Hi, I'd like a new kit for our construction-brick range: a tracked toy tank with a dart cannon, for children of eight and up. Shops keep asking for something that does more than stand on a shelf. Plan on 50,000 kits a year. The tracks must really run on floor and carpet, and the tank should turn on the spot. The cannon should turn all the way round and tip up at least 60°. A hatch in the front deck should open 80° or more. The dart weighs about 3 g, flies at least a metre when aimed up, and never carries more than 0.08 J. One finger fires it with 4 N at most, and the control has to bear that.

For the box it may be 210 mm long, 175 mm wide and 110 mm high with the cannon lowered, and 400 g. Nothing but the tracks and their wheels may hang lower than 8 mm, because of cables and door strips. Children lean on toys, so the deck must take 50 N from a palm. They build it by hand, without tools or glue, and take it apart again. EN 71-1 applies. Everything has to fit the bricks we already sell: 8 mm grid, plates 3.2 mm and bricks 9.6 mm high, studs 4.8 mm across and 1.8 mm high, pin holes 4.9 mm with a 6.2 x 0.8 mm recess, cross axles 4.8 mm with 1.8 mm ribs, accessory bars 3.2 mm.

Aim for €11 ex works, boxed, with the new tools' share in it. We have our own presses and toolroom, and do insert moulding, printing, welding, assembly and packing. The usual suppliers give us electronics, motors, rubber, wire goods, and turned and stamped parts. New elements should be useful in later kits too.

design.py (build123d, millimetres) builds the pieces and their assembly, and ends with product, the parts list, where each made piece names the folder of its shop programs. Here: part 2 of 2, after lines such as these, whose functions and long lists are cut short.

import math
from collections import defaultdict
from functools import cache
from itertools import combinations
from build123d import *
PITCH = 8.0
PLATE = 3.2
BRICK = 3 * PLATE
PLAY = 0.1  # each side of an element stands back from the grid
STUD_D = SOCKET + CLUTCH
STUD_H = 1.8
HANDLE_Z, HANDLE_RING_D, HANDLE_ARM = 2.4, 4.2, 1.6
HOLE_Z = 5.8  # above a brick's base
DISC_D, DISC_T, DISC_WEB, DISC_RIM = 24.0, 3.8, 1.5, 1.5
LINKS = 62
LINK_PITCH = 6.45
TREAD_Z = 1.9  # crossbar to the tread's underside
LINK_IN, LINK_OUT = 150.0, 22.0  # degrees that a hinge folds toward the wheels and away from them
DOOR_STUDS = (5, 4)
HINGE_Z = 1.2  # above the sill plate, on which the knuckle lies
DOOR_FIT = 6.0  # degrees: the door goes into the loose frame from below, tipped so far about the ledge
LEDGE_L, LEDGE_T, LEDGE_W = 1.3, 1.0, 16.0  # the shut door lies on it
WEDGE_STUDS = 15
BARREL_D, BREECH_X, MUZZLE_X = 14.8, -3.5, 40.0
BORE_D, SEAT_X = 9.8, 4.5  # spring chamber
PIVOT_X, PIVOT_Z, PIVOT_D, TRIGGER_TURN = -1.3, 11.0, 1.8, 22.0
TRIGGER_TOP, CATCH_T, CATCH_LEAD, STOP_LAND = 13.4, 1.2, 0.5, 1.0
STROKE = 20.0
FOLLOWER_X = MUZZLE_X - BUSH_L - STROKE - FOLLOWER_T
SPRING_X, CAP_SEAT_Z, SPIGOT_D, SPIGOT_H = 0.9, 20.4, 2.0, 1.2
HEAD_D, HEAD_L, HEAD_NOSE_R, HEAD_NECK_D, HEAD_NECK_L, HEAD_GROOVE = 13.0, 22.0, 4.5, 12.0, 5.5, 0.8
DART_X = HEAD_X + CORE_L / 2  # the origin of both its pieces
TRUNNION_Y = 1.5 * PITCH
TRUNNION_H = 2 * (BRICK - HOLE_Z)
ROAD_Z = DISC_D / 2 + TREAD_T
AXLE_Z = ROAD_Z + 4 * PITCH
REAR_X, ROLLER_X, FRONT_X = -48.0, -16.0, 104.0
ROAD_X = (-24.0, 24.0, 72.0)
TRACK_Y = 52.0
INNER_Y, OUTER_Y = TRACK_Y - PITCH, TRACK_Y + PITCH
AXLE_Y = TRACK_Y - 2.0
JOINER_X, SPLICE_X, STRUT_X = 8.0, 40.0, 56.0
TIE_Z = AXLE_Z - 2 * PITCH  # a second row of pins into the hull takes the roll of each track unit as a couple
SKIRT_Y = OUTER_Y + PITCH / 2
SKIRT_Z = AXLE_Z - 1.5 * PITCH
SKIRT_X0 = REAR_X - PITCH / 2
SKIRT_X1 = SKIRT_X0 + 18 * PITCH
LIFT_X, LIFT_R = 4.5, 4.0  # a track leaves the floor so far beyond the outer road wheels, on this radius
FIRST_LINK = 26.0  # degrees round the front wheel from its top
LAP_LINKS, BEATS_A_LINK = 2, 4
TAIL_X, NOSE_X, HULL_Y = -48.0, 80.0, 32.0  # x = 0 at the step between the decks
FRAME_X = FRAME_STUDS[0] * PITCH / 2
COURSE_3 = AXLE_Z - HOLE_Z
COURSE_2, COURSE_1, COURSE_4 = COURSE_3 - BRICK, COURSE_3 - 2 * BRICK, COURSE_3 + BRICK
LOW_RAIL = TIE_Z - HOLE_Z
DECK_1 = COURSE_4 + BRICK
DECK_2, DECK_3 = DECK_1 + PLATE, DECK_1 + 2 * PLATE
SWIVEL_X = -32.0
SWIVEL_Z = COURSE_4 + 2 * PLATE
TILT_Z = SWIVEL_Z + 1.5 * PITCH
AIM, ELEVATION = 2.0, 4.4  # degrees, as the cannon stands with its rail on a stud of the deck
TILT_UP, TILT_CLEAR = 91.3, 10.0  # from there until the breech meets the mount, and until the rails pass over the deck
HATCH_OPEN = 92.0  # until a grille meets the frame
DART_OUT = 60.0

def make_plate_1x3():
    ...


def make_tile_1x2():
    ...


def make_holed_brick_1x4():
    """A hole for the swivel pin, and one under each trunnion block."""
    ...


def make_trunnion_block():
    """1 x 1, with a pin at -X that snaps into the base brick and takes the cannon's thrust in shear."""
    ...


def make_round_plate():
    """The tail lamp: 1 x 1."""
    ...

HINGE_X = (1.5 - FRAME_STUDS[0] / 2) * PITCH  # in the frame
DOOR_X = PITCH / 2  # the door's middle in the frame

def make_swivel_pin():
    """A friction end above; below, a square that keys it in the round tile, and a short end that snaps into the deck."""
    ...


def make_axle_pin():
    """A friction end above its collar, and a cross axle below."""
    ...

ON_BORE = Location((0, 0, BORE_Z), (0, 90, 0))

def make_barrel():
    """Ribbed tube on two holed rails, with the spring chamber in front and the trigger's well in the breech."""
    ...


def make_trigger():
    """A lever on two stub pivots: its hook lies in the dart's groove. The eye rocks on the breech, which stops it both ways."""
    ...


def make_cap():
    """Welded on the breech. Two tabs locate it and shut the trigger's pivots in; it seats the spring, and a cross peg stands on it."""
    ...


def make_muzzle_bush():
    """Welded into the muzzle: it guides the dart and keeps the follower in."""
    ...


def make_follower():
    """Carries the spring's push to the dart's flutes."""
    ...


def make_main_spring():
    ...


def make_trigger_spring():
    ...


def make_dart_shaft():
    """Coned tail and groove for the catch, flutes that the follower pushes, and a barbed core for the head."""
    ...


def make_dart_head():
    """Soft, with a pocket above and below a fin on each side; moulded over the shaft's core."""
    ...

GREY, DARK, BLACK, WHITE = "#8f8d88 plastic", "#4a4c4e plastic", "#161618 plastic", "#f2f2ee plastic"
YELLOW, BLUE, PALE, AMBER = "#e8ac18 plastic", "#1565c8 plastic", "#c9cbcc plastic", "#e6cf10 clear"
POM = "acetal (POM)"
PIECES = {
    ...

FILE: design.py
    "Black plate 1x3": (make_plate_1x3, "ABS", BLACK),
    "Tail lamp": (make_round_plate, "ABS", AMBER),
    "Swivel pin": (make_swivel_pin, POM, BLUE),
    "Holed brick 1x4": (make_holed_brick_1x4, "ABS", BLACK),
    "Trunnion block": (make_trunnion_block, "ABS", BLACK),
    "Tile 1x2": (make_tile_1x2, "ABS", BLACK),
    "Blue pin": (make_axle_pin, POM, BLUE),
    "Barrel": (make_barrel, "ABS", BLACK),
    "Main spring": (make_main_spring, "spring steel", "steel"),
    "Follower": (make_follower, POM, PALE),
    "Muzzle bush": (make_muzzle_bush, "ABS", PALE),
    "Trigger": (make_trigger, POM, PALE),
    "Trigger spring": (make_trigger_spring, "spring steel", "steel"),
    "Peg cap": (make_cap, "ABS", BLACK),
    "Dart shaft": (make_dart_shaft, "ABS", BLACK),
    "Dart head": (make_dart_head, "TPE", "#2c2c30 rubber"),
}
SPRUNG = ("Blue pin", "Swivel pin")  # drawn free; only their split arms are springy, and their holes bend these in


@cache
def built(maker):
    return maker()


def shape(name):
    return built(PIECES[name][0])


# ---- The build. Every copy is put once; that gives its place, its body, its joins and its step.

S = PITCH  # places on the grid are counted in studs
SIDES = {"left": 1, "right": -1}
UP, DOWN, FORWARD = (0, 0, 1), (0, 0, -1), (1, 0, 0)
WHEELS = {"rear wheel": (REAR_X, AXLE_Z), "roller": (ROLLER_X, AXLE_Z), "front wheel": (FRONT_X, AXLE_Z),
          **{f"road wheel {k}": (x, ROAD_Z) for k, x in enumerate(ROAD_X, 1)}}
DOOR_AT = Pos(FRAME_X + DOOR_X, 0, DECK_2)
HATCH_HINGE = {"at": [FRAME_X + HINGE_X, 0, DECK_2 + HINGE_Z], "axis": [0, -1, 0]}
MOUNT = Location((SWIVEL_X, 0, TILT_Z), (0, 0, AIM))
CANNON = MOUNT * Rot(Y=-ELEVATION)
BORE = CANNON * ON_BORE
AHEAD, LEFT, ABOVE = Plane(CANNON).x_dir, Plane(CANNON).y_dir, Plane(CANNON).z_dir
places, bodies, joins, order = defaultdict(list), defaultdict(list), [], []


def way(vector):
    return [round(v, 6) for v in vector]


def point(place, x=0.0, y=0.0, z=0.0):
    return way((place * Pos(x, y, z)).position)


def across(x, y, z, side, turn=0):
    """A place whose own Z points outward on that side."""
    return Plane(origin=(x, side * y, z), x_dir=FORWARD, z_dir=(0, side, 0)).location * Rot(Z=turn)


def copy_at(name, place, body="hull"):
    places[name].append(place)
    copy = f"{name}-{len(places[name])}"
    bodies[body].append(copy)
    return copy


def put(steps, name, place, comes_from, travel, body="hull", **held):
    """One copy and its step. held: the copies that it is joined to, by the kind of join."""
    copy = copy_at(name, place, body)
    joins.extend([copy, other, kind] for kind, others in held.items() for other in others)
    steps.append({"put": [copy], "from": way(comes_from), "travel": travel})
    return copy


def put_group(name, steps, comes_from, travel, **words):
    order.extend([{"group": name, "steps": steps}, {"put": [f"@{name}"], "from": way(comes_from), "travel": travel, **words}])


def stack(steps, grid, laid, elements, body="hull"):
    """Stud elements (name, x, y, z, turn) on a grid. Each is pressed on those laid before whose studs reach into it."""
    for name, x, y, z, turn in elements:
        spot = Location((x, y, z), (0, 0, turn))
        box = (spot * shape(name)).bounding_box(optimal=False)
        shares = [(copy, [min(b, d) - max(a, c) for a, b, c, d in zip(box.min, box.max, other.min, other.max)]) for copy, other in laid]
        below = [copy for copy, (dx, dy, dz) in shares if min(dx, dy) > STUD_D and abs(dz - STUD_H) < PLAY]
        laid.append((put(steps, name, grid * spot, Plane(grid).z_dir, 4 * BRICK, body, press=below), box))
    return [copy for copy, _ in laid[-len(elements):]]


def pair(name, x, y, z, turn=0, right_turn=None):
    """An element on the left, and its twin on the right."""
    return [(name, x, y, z, turn), (name, x, -y, z, turn if right_turn is None else right_turn)]


def wall_plates(z):
    """One layer of both side walls."""
    return [plate for x in (-S, 5 * S) for plate in pair("Grey plate 2x6", x, HULL_Y - S, z)]


def build_hull(laid):
    """Up to the first layer of the forward deck."""
    stack(order, Location(), laid, [
        ("Floor plate", TAIL_X + 8 * S, 0, COURSE_1 - PLATE, 0),
        *[("Grey brick 2x8", TAIL_X + S, 0, z, 90) for z in (COURSE_1, COURSE_2)],
        # Walls, bulkhead and the foot of the nose
        ("Grey brick 2x8", NOSE_X, 0, COURSE_1, 90),
        *wall_plates(COURSE_1),
        *[rail for y in (HULL_Y - S / 2, HULL_Y - 1.5 * S) for rail in pair("Holed brick 1x12", 2 * S, y, LOW_RAIL)],
        *wall_plates(LOW_RAIL + BRICK),
        *wall_plates(LOW_RAIL + BRICK + PLATE),
        *[("Grey brick 1x8", NOSE_X - 1.5 * S, 0, z, 90) for z in (COURSE_1, COURSE_2)],
        *[("Grey brick 2x4", -S, 0, z, 90) for z in (COURSE_1, COURSE_2)],
        ("Grey brick 2x6", -S, 0, COURSE_3, 90),
        # Tail, rails, nose, step and cheeks
        ("Slope 2x8", TAIL_X + S, 0, COURSE_3, -90),
        ("Yellow brick 1x8", TAIL_X + 2.5 * S, 0, COURSE_3, 90),
        *pair("Holed brick 1x12", 3 * S, HULL_Y - S / 2, COURSE_3),
        *[brick for y in (S, 3 * S) for brick in pair("Steep slope", NOSE_X, y, COURSE_2, 90)],
        ("Slope 2x8", 0, 0, COURSE_4, -90),
        *pair("Slope 2x8", 5 * S, HULL_Y, COURSE_4, 180, 0),
        # Rear deck
        ("Holed plate 2x8", SWIVEL_X, 0, COURSE_4, 90),
        ("Black plate 2x8", SWIVEL_X + 2 * S, 0, COURSE_4, 90),
        *pair("Tile 1x4", SWIVEL_X + S, HULL_Y - S / 2, COURSE_4 + PLATE),
        ("Tile 2x2", SWIVEL_X + 2 * S, 0, COURSE_4 + PLATE, 0),
        ("Round tile", SWIVEL_X, 0, COURSE_4 + PLATE, 0),
        # Forward deck
        *pair("Dark plate 2x2", S, HULL_Y - S, DECK_1),
        ("Sill plate", S, 0, DECK_1, 90),
        *pair("Grey plate 2x6", 5 * S, HULL_Y - S, DECK_1),
        ("Grey plate 2x8", NOSE_X - S, 0, DECK_1, 90),
    ])


def build_hatch(laid):
    """The door goes into its frame from below. Pressed on the deck, the frame shuts the pins in over the sill plate."""
    steps, on_door = [], []
    stack(steps, Location(), laid, [("Door frame", FRAME_X, 0, DECK_2, 0)])
    stack(steps, DOOR_AT, on_door, [("Door", 0, 0, 0, 0)], "hatch")
    ledge = point(DOOR_AT, DOOR_STUDS[0] * S / 2 + PLAY - LEDGE_L, 0, LEDGE_T)
    steps[-1] = {"put": ["Door-1"], "turn": {"at": ledge, "axis": [0, -1, 0], "angle": DOOR_FIT}, "path": [[-LEDGE_L - PLAY, 0, 0], [0, 0, -S]]}
    put_group("trap door", steps, UP, 4 * BRICK)
    stack(order, DOOR_AT, on_door, [
        ("Black plate 4x4", -S / 2, 0, PLATE, 0),
        *[grille for x in (-1.5 * S, S / 2) for grille in pair("Grille", x, 1.5 * S, 2 * PLATE)],
        *pair("Small slope", 2 * S, 1.5 * S, PLATE, 90),
    ], "hatch")


def build_bow(laid):
    """The deck ahead of the hatch, and the head lamps."""
    stack(order, Location(), laid, [
        ("Dark plate 2x6", NOSE_X - S, 0, DECK_2, 90),
        *pair("Handle plate", NOSE_X - S, HULL_Y - S / 2, DECK_2, 0, 180),
        *pair("Corner plate", NOSE_X - 2 * S, HULL_Y - S, DECK_3, 90, 180),
    ])
    lamp_x = NOSE_X - S / 2 + HANDLE_ARM / 2 + PLAY + BRICK + STUD_H
    for k, side in enumerate(SIDES.values(), 1):
        on_bar = Location((lamp_x, side * (HULL_Y + S / 2), DECK_2 + HANDLE_Z), (0, -90, 0))
        put(order, "Head lamp", on_bar, FORWARD, S, press=[f"Handle plate-{k}"])


# The crossbars run RUN_R from the axis of a wheel that they pass straight, and WRAP_R from one that they wrap.
RUN_R = DISC_D / 2 - TREAD_Z
WRAP_R = math.hypot(RUN_R, LINK_PITCH / 2)
WRAP_ANGLE = 2 * math.degrees(math.asin(LINK_PITCH / 2 / WRAP_R))  # of one link


def track_path(slack):
    """The place (x, z) at each distance along the loop, from the top of the front wheel. Its slack, 2 mm at most, lies on the floor in front."""
    lift_z = ROAD_Z - RUN_R + LIFT_R
    rounds = [(FRONT_X, AXLE_Z, WRAP_R), (ROAD_X[-1] + LIFT_X + slack, lift_z, LIFT_R), (ROAD_X[0] - LIFT_X, lift_z, LIFT_R),
              (REAR_X, AXLE_Z, WRAP_R), (ROLLER_X, AXLE_Z + RUN_R + PLAY / 2, 0)]
    spans = list(zip(rounds, rounds[1:] + rounds[:1]))
    normals = [math.atan2(b[1] - a[1], b[0] - a[0]) + math.acos((a[2] - b[2]) / math.dist(a[:2], b[:2])) for a, b in spans]

    def rim(circle, angle):
        return circle[0] + circle[2] * math.cos(angle), circle[1] + circle[2] * math.sin(angle)

    def at(distance):
        while True:
            for (a, b), arriving, leaving in zip(spans, normals[-1:] + normals[:-1], normals):
                start, end = rim(a, leaving), rim(b, leaving)
                arc, straight = a[2] * ((arriving - leaving) % math.tau), math.dist(start, end)
                if distance < arc:
                    return rim(a, arriving - distance / a[2])
                if distance < arc + straight:
                    return tuple(p + (q - p) * (distance - arc) / straight for p, q in zip(start, end))
                distance -= arc + straight

    return at


@cache
def track_pose(run):
    """Crossbar (x, z) and heading of each link, when the loop has run on by so many links."""
    slack = 0.0
    for _ in range(12):
        at, distance, bars = track_path(slack), WRAP_R * math.radians(FIRST_LINK + run * WRAP_ANGLE), []
        for _ in range(LINKS + 1):
            bars.append(at(distance))
            distance += LINK_PITCH
            for _ in range(10):
                distance += LINK_PITCH - math.dist(bars[-1], at(distance))
        overshoot = math.atan2(bars[-1][0] - FRONT_X, bars[-1][1] - AXLE_Z) - math.atan2(bars[0][0] - FRONT_X, bars[0][1] - AXLE_Z)
        slack += 3 * WRAP_R * overshoot
    return [(a, -math.degrees(math.atan2(b[1] - a[1], b[0] - a[0]))) for a, b in zip(bars, bars[1:])]


def folds(run):
    """The angle at each crossbar after the first."""
    headings = [heading for _, heading in track_pose(run)]
    return [(b - a + 180) % 360 - 180 for a, b in zip(headings, headings[1:])]


def build_track_unit(hand, side, rail, low_rail):
    """Frame, wheels and track are built aside and pinned to two rails of the hull. Returns the pins that carry the skirt."""
    steps, outside, inside = [], 1, -1

    def fit(name, x, y, z, comes, turn=0, points=outside, body="hull", **held):
        """It comes from outside or inside; its own Z points outside or inside."""
        return put(steps, name, across(x, points * y, z, points * side, turn), (0, comes * side, 0), 4 * S, body, **held)

    # Top beam in two lengths, spliced between the yellow beams
    outer_splice = fit("Yellow beam 5", SPLICE_X, OUTER_Y, AXLE_Z, inside)
    splice_pins = [fit("Long pin", SPLICE_X + i * S, TRACK_Y + S / 2, AXLE_Z, inside, points=inside, snap=[outer_splice]) for i in (0, 1, 3, 4)]
    top_beam = fit("Beam 13", REAR_X, TRACK_Y, AXLE_Z, inside, press=splice_pins[:2])
    front_beam = fit("Beam 7", STRUT_X, TRACK_Y, AXLE_Z, inside, press=splice_pins[2:])
    inner_splice = fit("Yellow beam 5", SPLICE_X, INNER_Y, AXLE_Z, inside, snap=splice_pins)
    # An angle beam and a strut carry the lower beam
    rear_pin = fit("Long pin", JOINER_X, TRACK_Y + S / 2, AXLE_Z, outside, points=inside, press=[top_beam])
    angle_pin = fit("Black pin", JOINER_X + 2 * S, TRACK_Y + S / 2, AXLE_Z, outside, snap=[top_beam])
    corner = Location((JOINER_X, side * OUTER_Y, AXLE_Z), (-90, 0, 0))
    angle = put(steps, "Angle beam", corner, (0, side, 0), 4 * S, snap=[rear_pin, angle_pin])
    low_pin = fit("Black pin", JOINER_X, TRACK_Y + S / 2, ROAD_Z, inside, snap=[angle])
    low_beam = fit("Beam 13", ROAD_X[0], TRACK_Y, ROAD_Z, inside, snap=[low_pin])
    foot_pin = fit("Long pin", STRUT_X, INNER_Y + S / 2, ROAD_Z, inside, points=inside, snap=[low_beam])
    fit("Spacer", STRUT_X, INNER_Y, ROAD_Z, inside, press=[foot_pin])
    front_pin = fit("Long pin", STRUT_X, INNER_Y - S / 2, AXLE_Z, inside, points=inside, snap=[inner_splice])
    strut = fit("Black beam 5", STRUT_X, INNER_Y - S, AXLE_Z, inside, turn=90 * side, press=[front_pin], snap=[foot_pin])
    joiner = fit("Joiner", JOINER_X, HULL_Y + S, AXLE_Z, inside, turn=90, snap=[rear_pin])
    joiner_pin = fit("Black pin", JOINER_X, HULL_Y, AXLE_Z, inside, snap=[joiner])
    # Two ties, 16 lower, keep the unit's foot from swinging out: 50 N on the deck pull 16 N on each
    tie_pin = fit("Long pin", JOINER_X, TRACK_Y + S / 2, TIE_Z, inside, points=inside, snap=[angle])
    fit("Spacer", JOINER_X, TRACK_Y, TIE_Z, inside, press=[tie_pin])
    tie_joiner = fit("Joiner", JOINER_X, HULL_Y + S, TIE_Z, inside, turn=90, snap=[tie_pin])
    ties = [fit("Black pin", x, HULL_Y, TIE_Z, inside, snap=[carrier]) for x, carrier in ((JOINER_X, tie_joiner), (STRUT_X, strut))]
    skirt_pins = [(x, fit(name, x, y, z, outside, snap=[carrier])) for name, y, spots in (
        ("Stud pin", SKIRT_Y, [(JOINER_X + S, AXLE_Z, angle), (JOINER_X, ROAD_Z + S, angle), (STRUT_X, AXLE_Z, outer_splice)]),
        ("Long stud pin", SKIRT_Y - S, [(REAR_X + 2 * S, AXLE_Z, top_beam), (FRONT_X - 3 * S, AXLE_Z, front_beam),
                                        (ROAD_X[0] + 2 * S, ROAD_Z, low_beam), (ROAD_X[-1] - 3 * S, ROAD_Z, low_beam)]),
    ) for x, z, carrier in spots]
    # Each wheel is two discs on an axle, with the beam between them.
    for wheel, (x, z) in WHEELS.items():
        axle = fit("Axle", x, AXLE_Y, z, outside, body=f"{hand} {wheel}")
        for face in (inside, outside):
            fit("Wheel disc", x, TRACK_Y + face * S / 2, z, face, points=face, body=f"{hand} {wheel}", press=[axle])
    # Each link's jaws snap over the crossbar of the one laid before it; link 1 closes the loop.
    links = [copy_at("Tread link", Location((x, side * TRACK_Y, z), (0, heading, 0)), f"{hand} link {k}")
             for k, ((x, z), heading) in enumerate(track_pose(0), 1)]
    for link, (_, heading) in reversed(list(zip(links, track_pose(0)))[1:]):
        steps.append({"put": [link], "from": way(Plane(Rot(Y=heading)).z_dir), "travel": S})
    steps.append({"put": links[:1], "in_place": "wound"})  # it is snapped in at both ends while the chain is flexed
    joins.extend([a, b, "snap"] for a, b in zip(links, links[1:]))
    put_group(f"{hand} track unit", steps, (0, side, 0), 3 * S)
    joins.extend([pin_copy, rail, "snap"] for pin_copy in (joiner_pin, front_pin))
    joins.extend([pin_copy, low_rail, "snap"] for pin_copy in ties)
    return skirt_pins


def build_skirt(hand, side, skirt_pins):
    """Built flat, and pressed on from the side."""
    steps, up = [], -side
    _, *plates = stack(steps, across(0, SKIRT_Y, SKIRT_Z, side), [], [
        ("Yellow plate 2x2", SKIRT_X1, up * S, -PLATE, 0),
        ("Cut corner plate", SKIRT_X0 + 3 * S, 0, 0, 0 if up > 0 else -90),
        *[("Black plate 6x6", SKIRT_X0 + n * S, 0, 0, 0) for n in (9, 15)],
        ("Yellow fork plate", SKIRT_X1 + 2 * S, 0, 0, 0),
        ("Long wedge", SKIRT_X1 - WEDGE_STUDS * S + PLAY, 0, PLATE, 0),
        ("Tail lamp", SKIRT_X0 + S / 2, up * 2.5 * S, PLATE, 0),
        ("Black fork plate", SKIRT_X1 + 2 * S, 0, PLATE, 0),
        ("Tooth plate", SKIRT_X1 + S / 2, up * 1.5 * S, 2 * PLATE, 0 if up > 0 else 180),
        ("Black plate 1x3", SKIRT_X1 + S / 2, -up * S / 2, 2 * PLATE, 90),
        ("Tile 1x4", SKIRT_X1 + S / 2, 0, 3 * PLATE, 90),
    ])
    put_group(f"{hand} skirt", steps, (0, side, 0), 2 * S)
    joins.extend([plates[int((x - SKIRT_X0) // (6 * S))], pin_copy, "press"] for x, pin_copy in skirt_pins)


def build_cannon():
    put(order, "Swivel pin", Location((SWIVEL_X, 0, SWIVEL_Z), (0, 0, 90)), UP, 2 * S, snap=["Holed plate 2x8-1"])
    # Bush and cap are welded on by ultrasound; they are drawn with their ridges melted down.
    steps = []
    put(steps, "Barrel", CANNON, ABOVE, 2 * S, "barrel")
    put(steps, "Main spring", BORE * Pos(Z=SEAT_X), AHEAD, MUZZLE_X, "barrel")
    put(steps, "Follower", BORE * Pos(Z=FOLLOWER_X), AHEAD, MUZZLE_X, "follower")
    put(steps, "Muzzle bush", BORE * Pos(Z=MUZZLE_X), AHEAD, S, "barrel", weld=["Barrel-1"])
    put(steps, "Trigger", CANNON, ABOVE, 2 * S, "trigger")
    put(steps, "Trigger spring", CANNON * Pos(SPRING_X, 0, TRIGGER_TOP), ABOVE, 2 * S, "barrel")
    put(steps, "Peg cap", CANNON, ABOVE, S, "barrel", weld=["Barrel-1"])
    # The mount's bricks lie with their studs forward; z = 0 of this grid is on their tops.
    grid = MOUNT * Plane(origin=(BRICK - HOLE_Z, 0, 0), x_dir=(0, 1, 0), z_dir=FORWARD).location
    blocks = []
    for side in SIDES.values():
        tilt_pin = put(steps, "Blue pin", CANNON * across(0, S, 0, side), LEFT * side, 2 * S, "barrel", press=["Barrel-1"])
        on_pin = grid * Location((side * TRUNNION_Y, 0, -TRUNNION_H), (0, 0, 90))
        blocks.append(put(steps, "Trunnion block", on_pin, LEFT * side, 2 * S, "mount", snap=[tilt_pin]))
    base = put(steps, "Holed brick 1x4", grid * Pos(0, -S, -BRICK), DOWN, 2 * S, "mount", snap=blocks)
    # The tiles keep the blocks from turning on their pins, and hold them down.
    for side, block in zip(SIDES.values(), blocks):
        put(steps, "Tile 1x2", grid * Location((side * TRUNNION_Y, -S / 2, 0), (0, 0, 90)), Plane(grid).z_dir, S, "mount", press=[block, base])
    put_group("cannon", steps, UP, 3 * S)
    joins.append([base, "Swivel pin-1", "snap"])
    # The dart's coned tail lifts the trigger's hook on its way in.
    shaft, head = [copy_at(name, BORE * Pos(Z=DART_X), "dart") for name in ("Dart shaft", "Dart head")]
    joins.append([head, shaft, "overmould"])
    moulding = [{"put": [shaft]}, {"put": [head], "from": way(AHEAD), "travel": HEAD_L}]  # the head is moulded in place
    put_group("dart", moulding, AHEAD, MUZZLE_X + S)


def build():
    laid = []
    build_hull(laid)
    build_hatch(laid)
    build_bow(laid)
    rails = [copy for copy, _ in laid if copy.startswith("Holed brick 1x12")]
    for (hand, side), rail, low_rail in zip(SIDES.items(), rails[-2:], rails[:2]):
        build_skirt(hand, side, build_track_unit(hand, side, rail, low_rail))
    build_cannon()


# ---- Joints and moves of the running gear


def running_gear(hand, side):
    """The wheels turn freely. Link 1 rides round the front wheel, and each further link hinges on the one before."""
    def hinge(name, on, moves, x, z, **words):
        return {"name": name, "type": "hinge", "on": on, "moves": moves, "at": [x, side * TRACK_Y, z], "axis": [0, 1, 0], **words}

    return [
        *[hinge(f"{hand} {wheel}", "hull", f"{hand} {wheel}", x, z) for wheel, (x, z) in WHEELS.items()],
        hinge(f"{hand} track", "hull", f"{hand} link 1", FRONT_X, AXLE_Z, range=[-FIRST_LINK, LAP_LINKS * WRAP_ANGLE], limp=True),
        *[hinge(f"{hand} link {k}", f"{hand} link {k - 1}", f"{hand} link {k}", x, z, range=[-LINK_OUT - fold, LINK_IN - fold], limp=True)
          for k, (((x, z), _), fold) in enumerate(zip(track_pose(0)[1:], folds(0)), 2)],
    ]


def driving(laps, seconds):
    """The tank is pushed forward, and its tracks run round."""
    def tracks(run):
        values = {"track": run * WRAP_ANGLE, **{f"link {k}": now - drawn for k, (now, drawn) in enumerate(zip(folds(run), folds(0)), 2)}}
        return {f"{hand} {joint}": round(value, 3) for hand in SIDES for joint, value in values.items()}

    moves, beats = [], LAP_LINKS * BEATS_A_LINK
    for lap in range(laps):
        for beat in range(1, beats + 1):
            run = lap * LAP_LINKS + beat / BEATS_A_LINK
            rolled, wrapped = run * LINK_PITCH, run * WRAP_ANGLE
            wheels = {"front wheel": wrapped, "rear wheel": wrapped, "roller": math.degrees(rolled / (DISC_D / 2))}
            move = {f"{hand} {wheel}": turn for hand in SIDES for wheel, turn in wheels.items()}
            move.update(tracks(beat / BEATS_A_LINK), roll=rolled)
            moves.append({"move": move, "seconds": seconds / laps / beats, "steady": True})
        moves.append({"move": tracks(0), "seconds": 0.001})
    return moves


if __name__ == "__main__":
    build()
    assembly = Compound(children=[
        *[place * shape("Floor plate") for place in places["Floor plate"]],  # Floor plate
        *[place * shape("Grey brick 2x8") for place in places["Grey brick 2x8"]],  # Grey brick 2x8
        *[place * shape("Grey brick 2x6") for place in places["Grey brick 2x6"]],  # Grey brick 2x6
        *[place * shape("Grey brick 2x4") for place in places["Grey brick 2x4"]],  # Grey brick 2x4
        *[place * shape("Yellow brick 1x8") for place in places["Yellow brick 1x8"]],  # Yellow brick 1x8
        *[place * shape("Grey brick 1x8") for place in places["Grey brick 1x8"]],  # Grey brick 1x8
        *[place * shape("Steep slope") for place in places["Steep slope"]],  # Steep slope
        *[place * shape("Holed brick 1x12") for place in places["Holed brick 1x12"]],  # Holed brick 1x12
        *[place * shape("Slope 2x8") for place in places["Slope 2x8"]],  # Slope 2x8
        *[place * shape("Holed plate 2x8") for place in places["Holed plate 2x8"]],  # Holed plate 2x8
        *[place * shape("Black plate 2x8") for place in places["Black plate 2x8"]],  # Black plate 2x8
        *[place * shape("Tile 1x4") for place in places["Tile 1x4"]],  # Tile 1x4
        *[place * shape("Tile 2x2") for place in places["Tile 2x2"]],  # Tile 2x2
        *[place * shape("Round tile") for place in places["Round tile"]],  # Round tile
        *[place * shape("Dark plate 2x2") for place in places["Dark plate 2x2"]],  # Dark plate 2x2
        *[place * shape("Sill plate") for place in places["Sill plate"]],  # Sill plate
        *[place * shape("Grey plate 2x6") for place in places["Grey plate 2x6"]],  # Grey plate 2x6
        *[place * shape("Grey plate 2x8") for place in places["Grey plate 2x8"]],  # Grey plate 2x8
        *[place * shape("Dark plate 2x6") for place in places["Dark plate 2x6"]],  # Dark plate 2x6
        *[place * shape("Door frame") for place in places["Door frame"]],  # Door frame
        *[place * shape("Handle plate") for place in places["Handle plate"]],  # Handle plate
        *[place * shape("Corner plate") for place in places["Corner plate"]],  # Corner plate
        *[place * shape("Head lamp") for place in places["Head lamp"]],  # Head lamp
        *[place * shape("Door") for place in places["Door"]],  # Door
        *[place * shape("Black plate 4x4") for place in places["Black plate 4x4"]],  # Black plate 4x4
        *[place * shape("Grille") for place in places["Grille"]],  # Grille
        *[place * shape("Small slope") for place in places["Small slope"]],  # Small slope
        *[place * shape("Beam 13") for place in places["Beam 13"]],  # Beam 13
        *[place * shape("Beam 7") for place in places["Beam 7"]],  # Beam 7
        *[place * shape("Yellow beam 5") for place in places["Yellow beam 5"]],  # Yellow beam 5
        *[place * shape("Black beam 5") for place in places["Black beam 5"]],  # Black beam 5
        *[place * shape("Angle beam") for place in places["Angle beam"]],  # Angle beam
        *[place * shape("Spacer") for place in places["Spacer"]],  # Spacer
        *[place * shape("Joiner") for place in places["Joiner"]],  # Joiner
        *[place * shape("Black pin") for place in places["Black pin"]],  # Black pin
        *[place * shape("Long pin") for place in places["Long pin"]],  # Long pin
        *[place * shape("Stud pin") for place in places["Stud pin"]],  # Stud pin
        *[place * shape("Long stud pin") for place in places["Long stud pin"]],  # Long stud pin
        *[place * shape("Axle") for place in places["Axle"]],  # Axle
        *[place * shape("Wheel disc") for place in places["Wheel disc"]],  # Wheel disc
        *[place * shape("Tread link") for place in places["Tread link"]],  # Tread link
        *[place * shape("Cut corner plate") for place in places["Cut corner plate"]],  # Cut corner plate
        *[place * shape("Black plate 6x6") for place in places["Black plate 6x6"]],  # Black plate 6x6
        *[place * shape("Long wedge") for place in places["Long wedge"]],  # Long wedge
        *[place * shape("Yellow plate 2x2") for place in places["Yellow plate 2x2"]],  # Yellow plate 2x2
        *[place * shape("Yellow fork plate") for place in places["Yellow fork plate"]],  # Yellow fork plate
        *[place * shape("Black fork plate") for place in places["Black fork plate"]],  # Black fork plate
        *[place * shape("Tooth plate") for place in places["Tooth plate"]],  # Tooth plate
        *[place * shape("Black plate 1x3") for place in places["Black plate 1x3"]],  # Black plate 1x3
        *[place * shape("Tail lamp") for place in places["Tail lamp"]],  # Tail lamp
        *[place * shape("Swivel pin") for place in places["Swivel pin"]],  # Swivel pin
        *[place * shape("Holed brick 1x4") for place in places["Holed brick 1x4"]],  # Holed brick 1x4
        *[place * shape("Trunnion block") for place in places["Trunnion block"]],  # Trunnion block
        *[place * shape("Tile 1x2") for place in places["Tile 1x2"]],  # Tile 1x2
        *[place * shape("Blue pin") for place in places["Blue pin"]],  # Blue pin
        *[place * shape("Barrel") for place in places["Barrel"]],  # Barrel
        *[place * shape("Main spring") for place in places["Main spring"]],  # Main spring
        *[place * shape("Follower") for place in places["Follower"]],  # Follower
        *[place * shape("Muzzle bush") for place in places["Muzzle bush"]],  # Muzzle bush

        *[place * shape("Trigger") for place in places["Trigger"]],  # Trigger
        *[place * shape("Trigger spring") for place in places["Trigger spring"]],  # Trigger spring
        *[place * shape("Peg cap") for place in places["Peg cap"]],  # Peg cap
        *[place * shape("Dart shaft") for place in places["Dart shaft"]],  # Dart shaft
        *[place * shape("Dart head") for place in places["Dart head"]],  # Dart head
    ])

    product = {
        "name": "Brick-built tracked toy tank with spring dart cannon",
        "yearly": 50000,
        "pieces": {name: {"folder": maker.__name__.removeprefix("make_"), "material": material, "finish": finish,
                          **({"flexible": True} if name in SPRUNG else {})}
                   for name, (maker, material, finish) in PIECES.items()},
        "bodies": dict(bodies),
        "joins": joins,
        "joints": [
            *[joint for hand, side in SIDES.items() for joint in running_gear(hand, side)],
            {"name": "swivel", "type": "hinge", "on": "hull", "moves": "mount", "at": [SWIVEL_X, 0, SWIVEL_Z], "axis": [0, 0, 1],
             "after": {"tilt": TILT_CLEAR}, "holds_by": ["Swivel pin-1", "Holed brick 1x4-1"]},
            # Swung clear of the deck, the barrel can dip a few degrees further
            {"name": "tilt", "type": "hinge", "on": "mount", "moves": "barrel", "at": point(MOUNT), "axis": way(-LEFT),
             "range": [0, TILT_UP], "holds_by": ["Blue pin-1", "Trunnion block-1"]},
            {"name": "trigger", "type": "hinge", "on": "barrel", "moves": "trigger", "at": point(CANNON, PIVOT_X, 0, PIVOT_Z), "axis": way(-LEFT),
             "range": [0, TRIGGER_TURN]},
            {"name": "dart", "type": "slide", "on": "barrel", "moves": "dart", "at": point(BORE, z=MUZZLE_X), "axis": way(AHEAD),
             "range": [0, DART_OUT], "comes_out": True, "after": {"trigger": TRIGGER_TURN}, "holds_by": ["Trigger-1", "Dart shaft-1"]},
            {"name": "follower", "type": "slide", "on": "barrel", "moves": "follower", "at": point(BORE, z=FOLLOWER_X), "axis": way(AHEAD),
             "range": [0, STROKE]},
            {"name": "hatch", "type": "hinge", "on": "hull", "moves": "hatch", **HATCH_HINGE,
             "range": [0, HATCH_OPEN], "after": {"tilt": TILT_UP}, "holds_by": "hand"},
        ],
        "stops": [
            {"joint": "tilt", "at": 0, "between": ["Barrel-1", "Door frame-1"]},
            {"joint": "tilt", "at": TILT_UP, "between": ["Barrel-1", "Holed brick 1x4-1"]},
            {"joint": "trigger", "at": 0, "between": ["Trigger-1", "Barrel-1"]},
            {"joint": "trigger", "at": TRIGGER_TURN, "between": ["Trigger-1", "Barrel-1"]},
            {"joint": "follower", "at": STROKE, "between": ["Follower-1", "Muzzle bush-1"]},
            {"joint": "hatch", "at": 0, "between": ["Door-1", "Door frame-1"]},
            {"joint": "hatch", "at": HATCH_OPEN, "between": ["Grille-1", "Door frame-1"]},
        ],
        "loops": [{"between": [f"{hand} link {LINKS}", f"{hand} link 1"], "at": [x, side * TRACK_Y, z], "axis": [0, 1, 0]}
                  for hand, side in SIDES.items() for (x, z), _ in track_pose(0)[:1]],
        "followers": [{"joint": "follower", "between": ["Follower-1", "Dart shaft-1"], "toward": 1}],
        "springs": [
            {"copy": "Main spring-1", "from": ["barrel", point(BORE, z=SEAT_X)], "to": ["follower", point(BORE, z=FOLLOWER_X)]},
            {"copy": "Trigger spring-1", "from": ["barrel", point(CANNON, SPRING_X, 0, CAP_SEAT_Z)],
             "to": ["trigger", point(CANNON, SPRING_X, 0, TRIGGER_TOP)]},
        ],
        # The road wheels roll on the treads, which lie on the floor
        "rolls": {"along": [1, 0, 0], "wheels": [[body, *copies[1:]] for body, copies in bodies.items() if "road wheel" in body]},
        "carries": [{"on": ["Door frame-1"], "newtons": 50}],  # a child leans on the deck to push it
        "tools": [{"on": "Muzzle bush-1", "at": point(BORE, z=MUZZLE_X), "payload_kg": 0.003}],  # one dart
        "spec": {"grams": 330, "size": [185, 157, 97], "use": "toy", "loads": [{"joint": "trigger", "newtons": 4}]},
        "order": order,
        "show": [
            *driving(laps=6, seconds=2.4),
            {"move": {"tilt": TILT_CLEAR}, "seconds": 0.3},
            {"move": {"swivel": -45, "tilt": 30}, "seconds": 0.8},
            {"move": {"swivel": 20, "tilt": 50}, "seconds": 0.8},
            {"move": {"trigger": TRIGGER_TURN}, "seconds": 0.3},
            {"move": {"dart": DART_OUT}, "seconds": 0.3, "steady": True},
            {"move": {"trigger": 0, "hatch": 80}, "seconds": 1.1},
        ],
    }
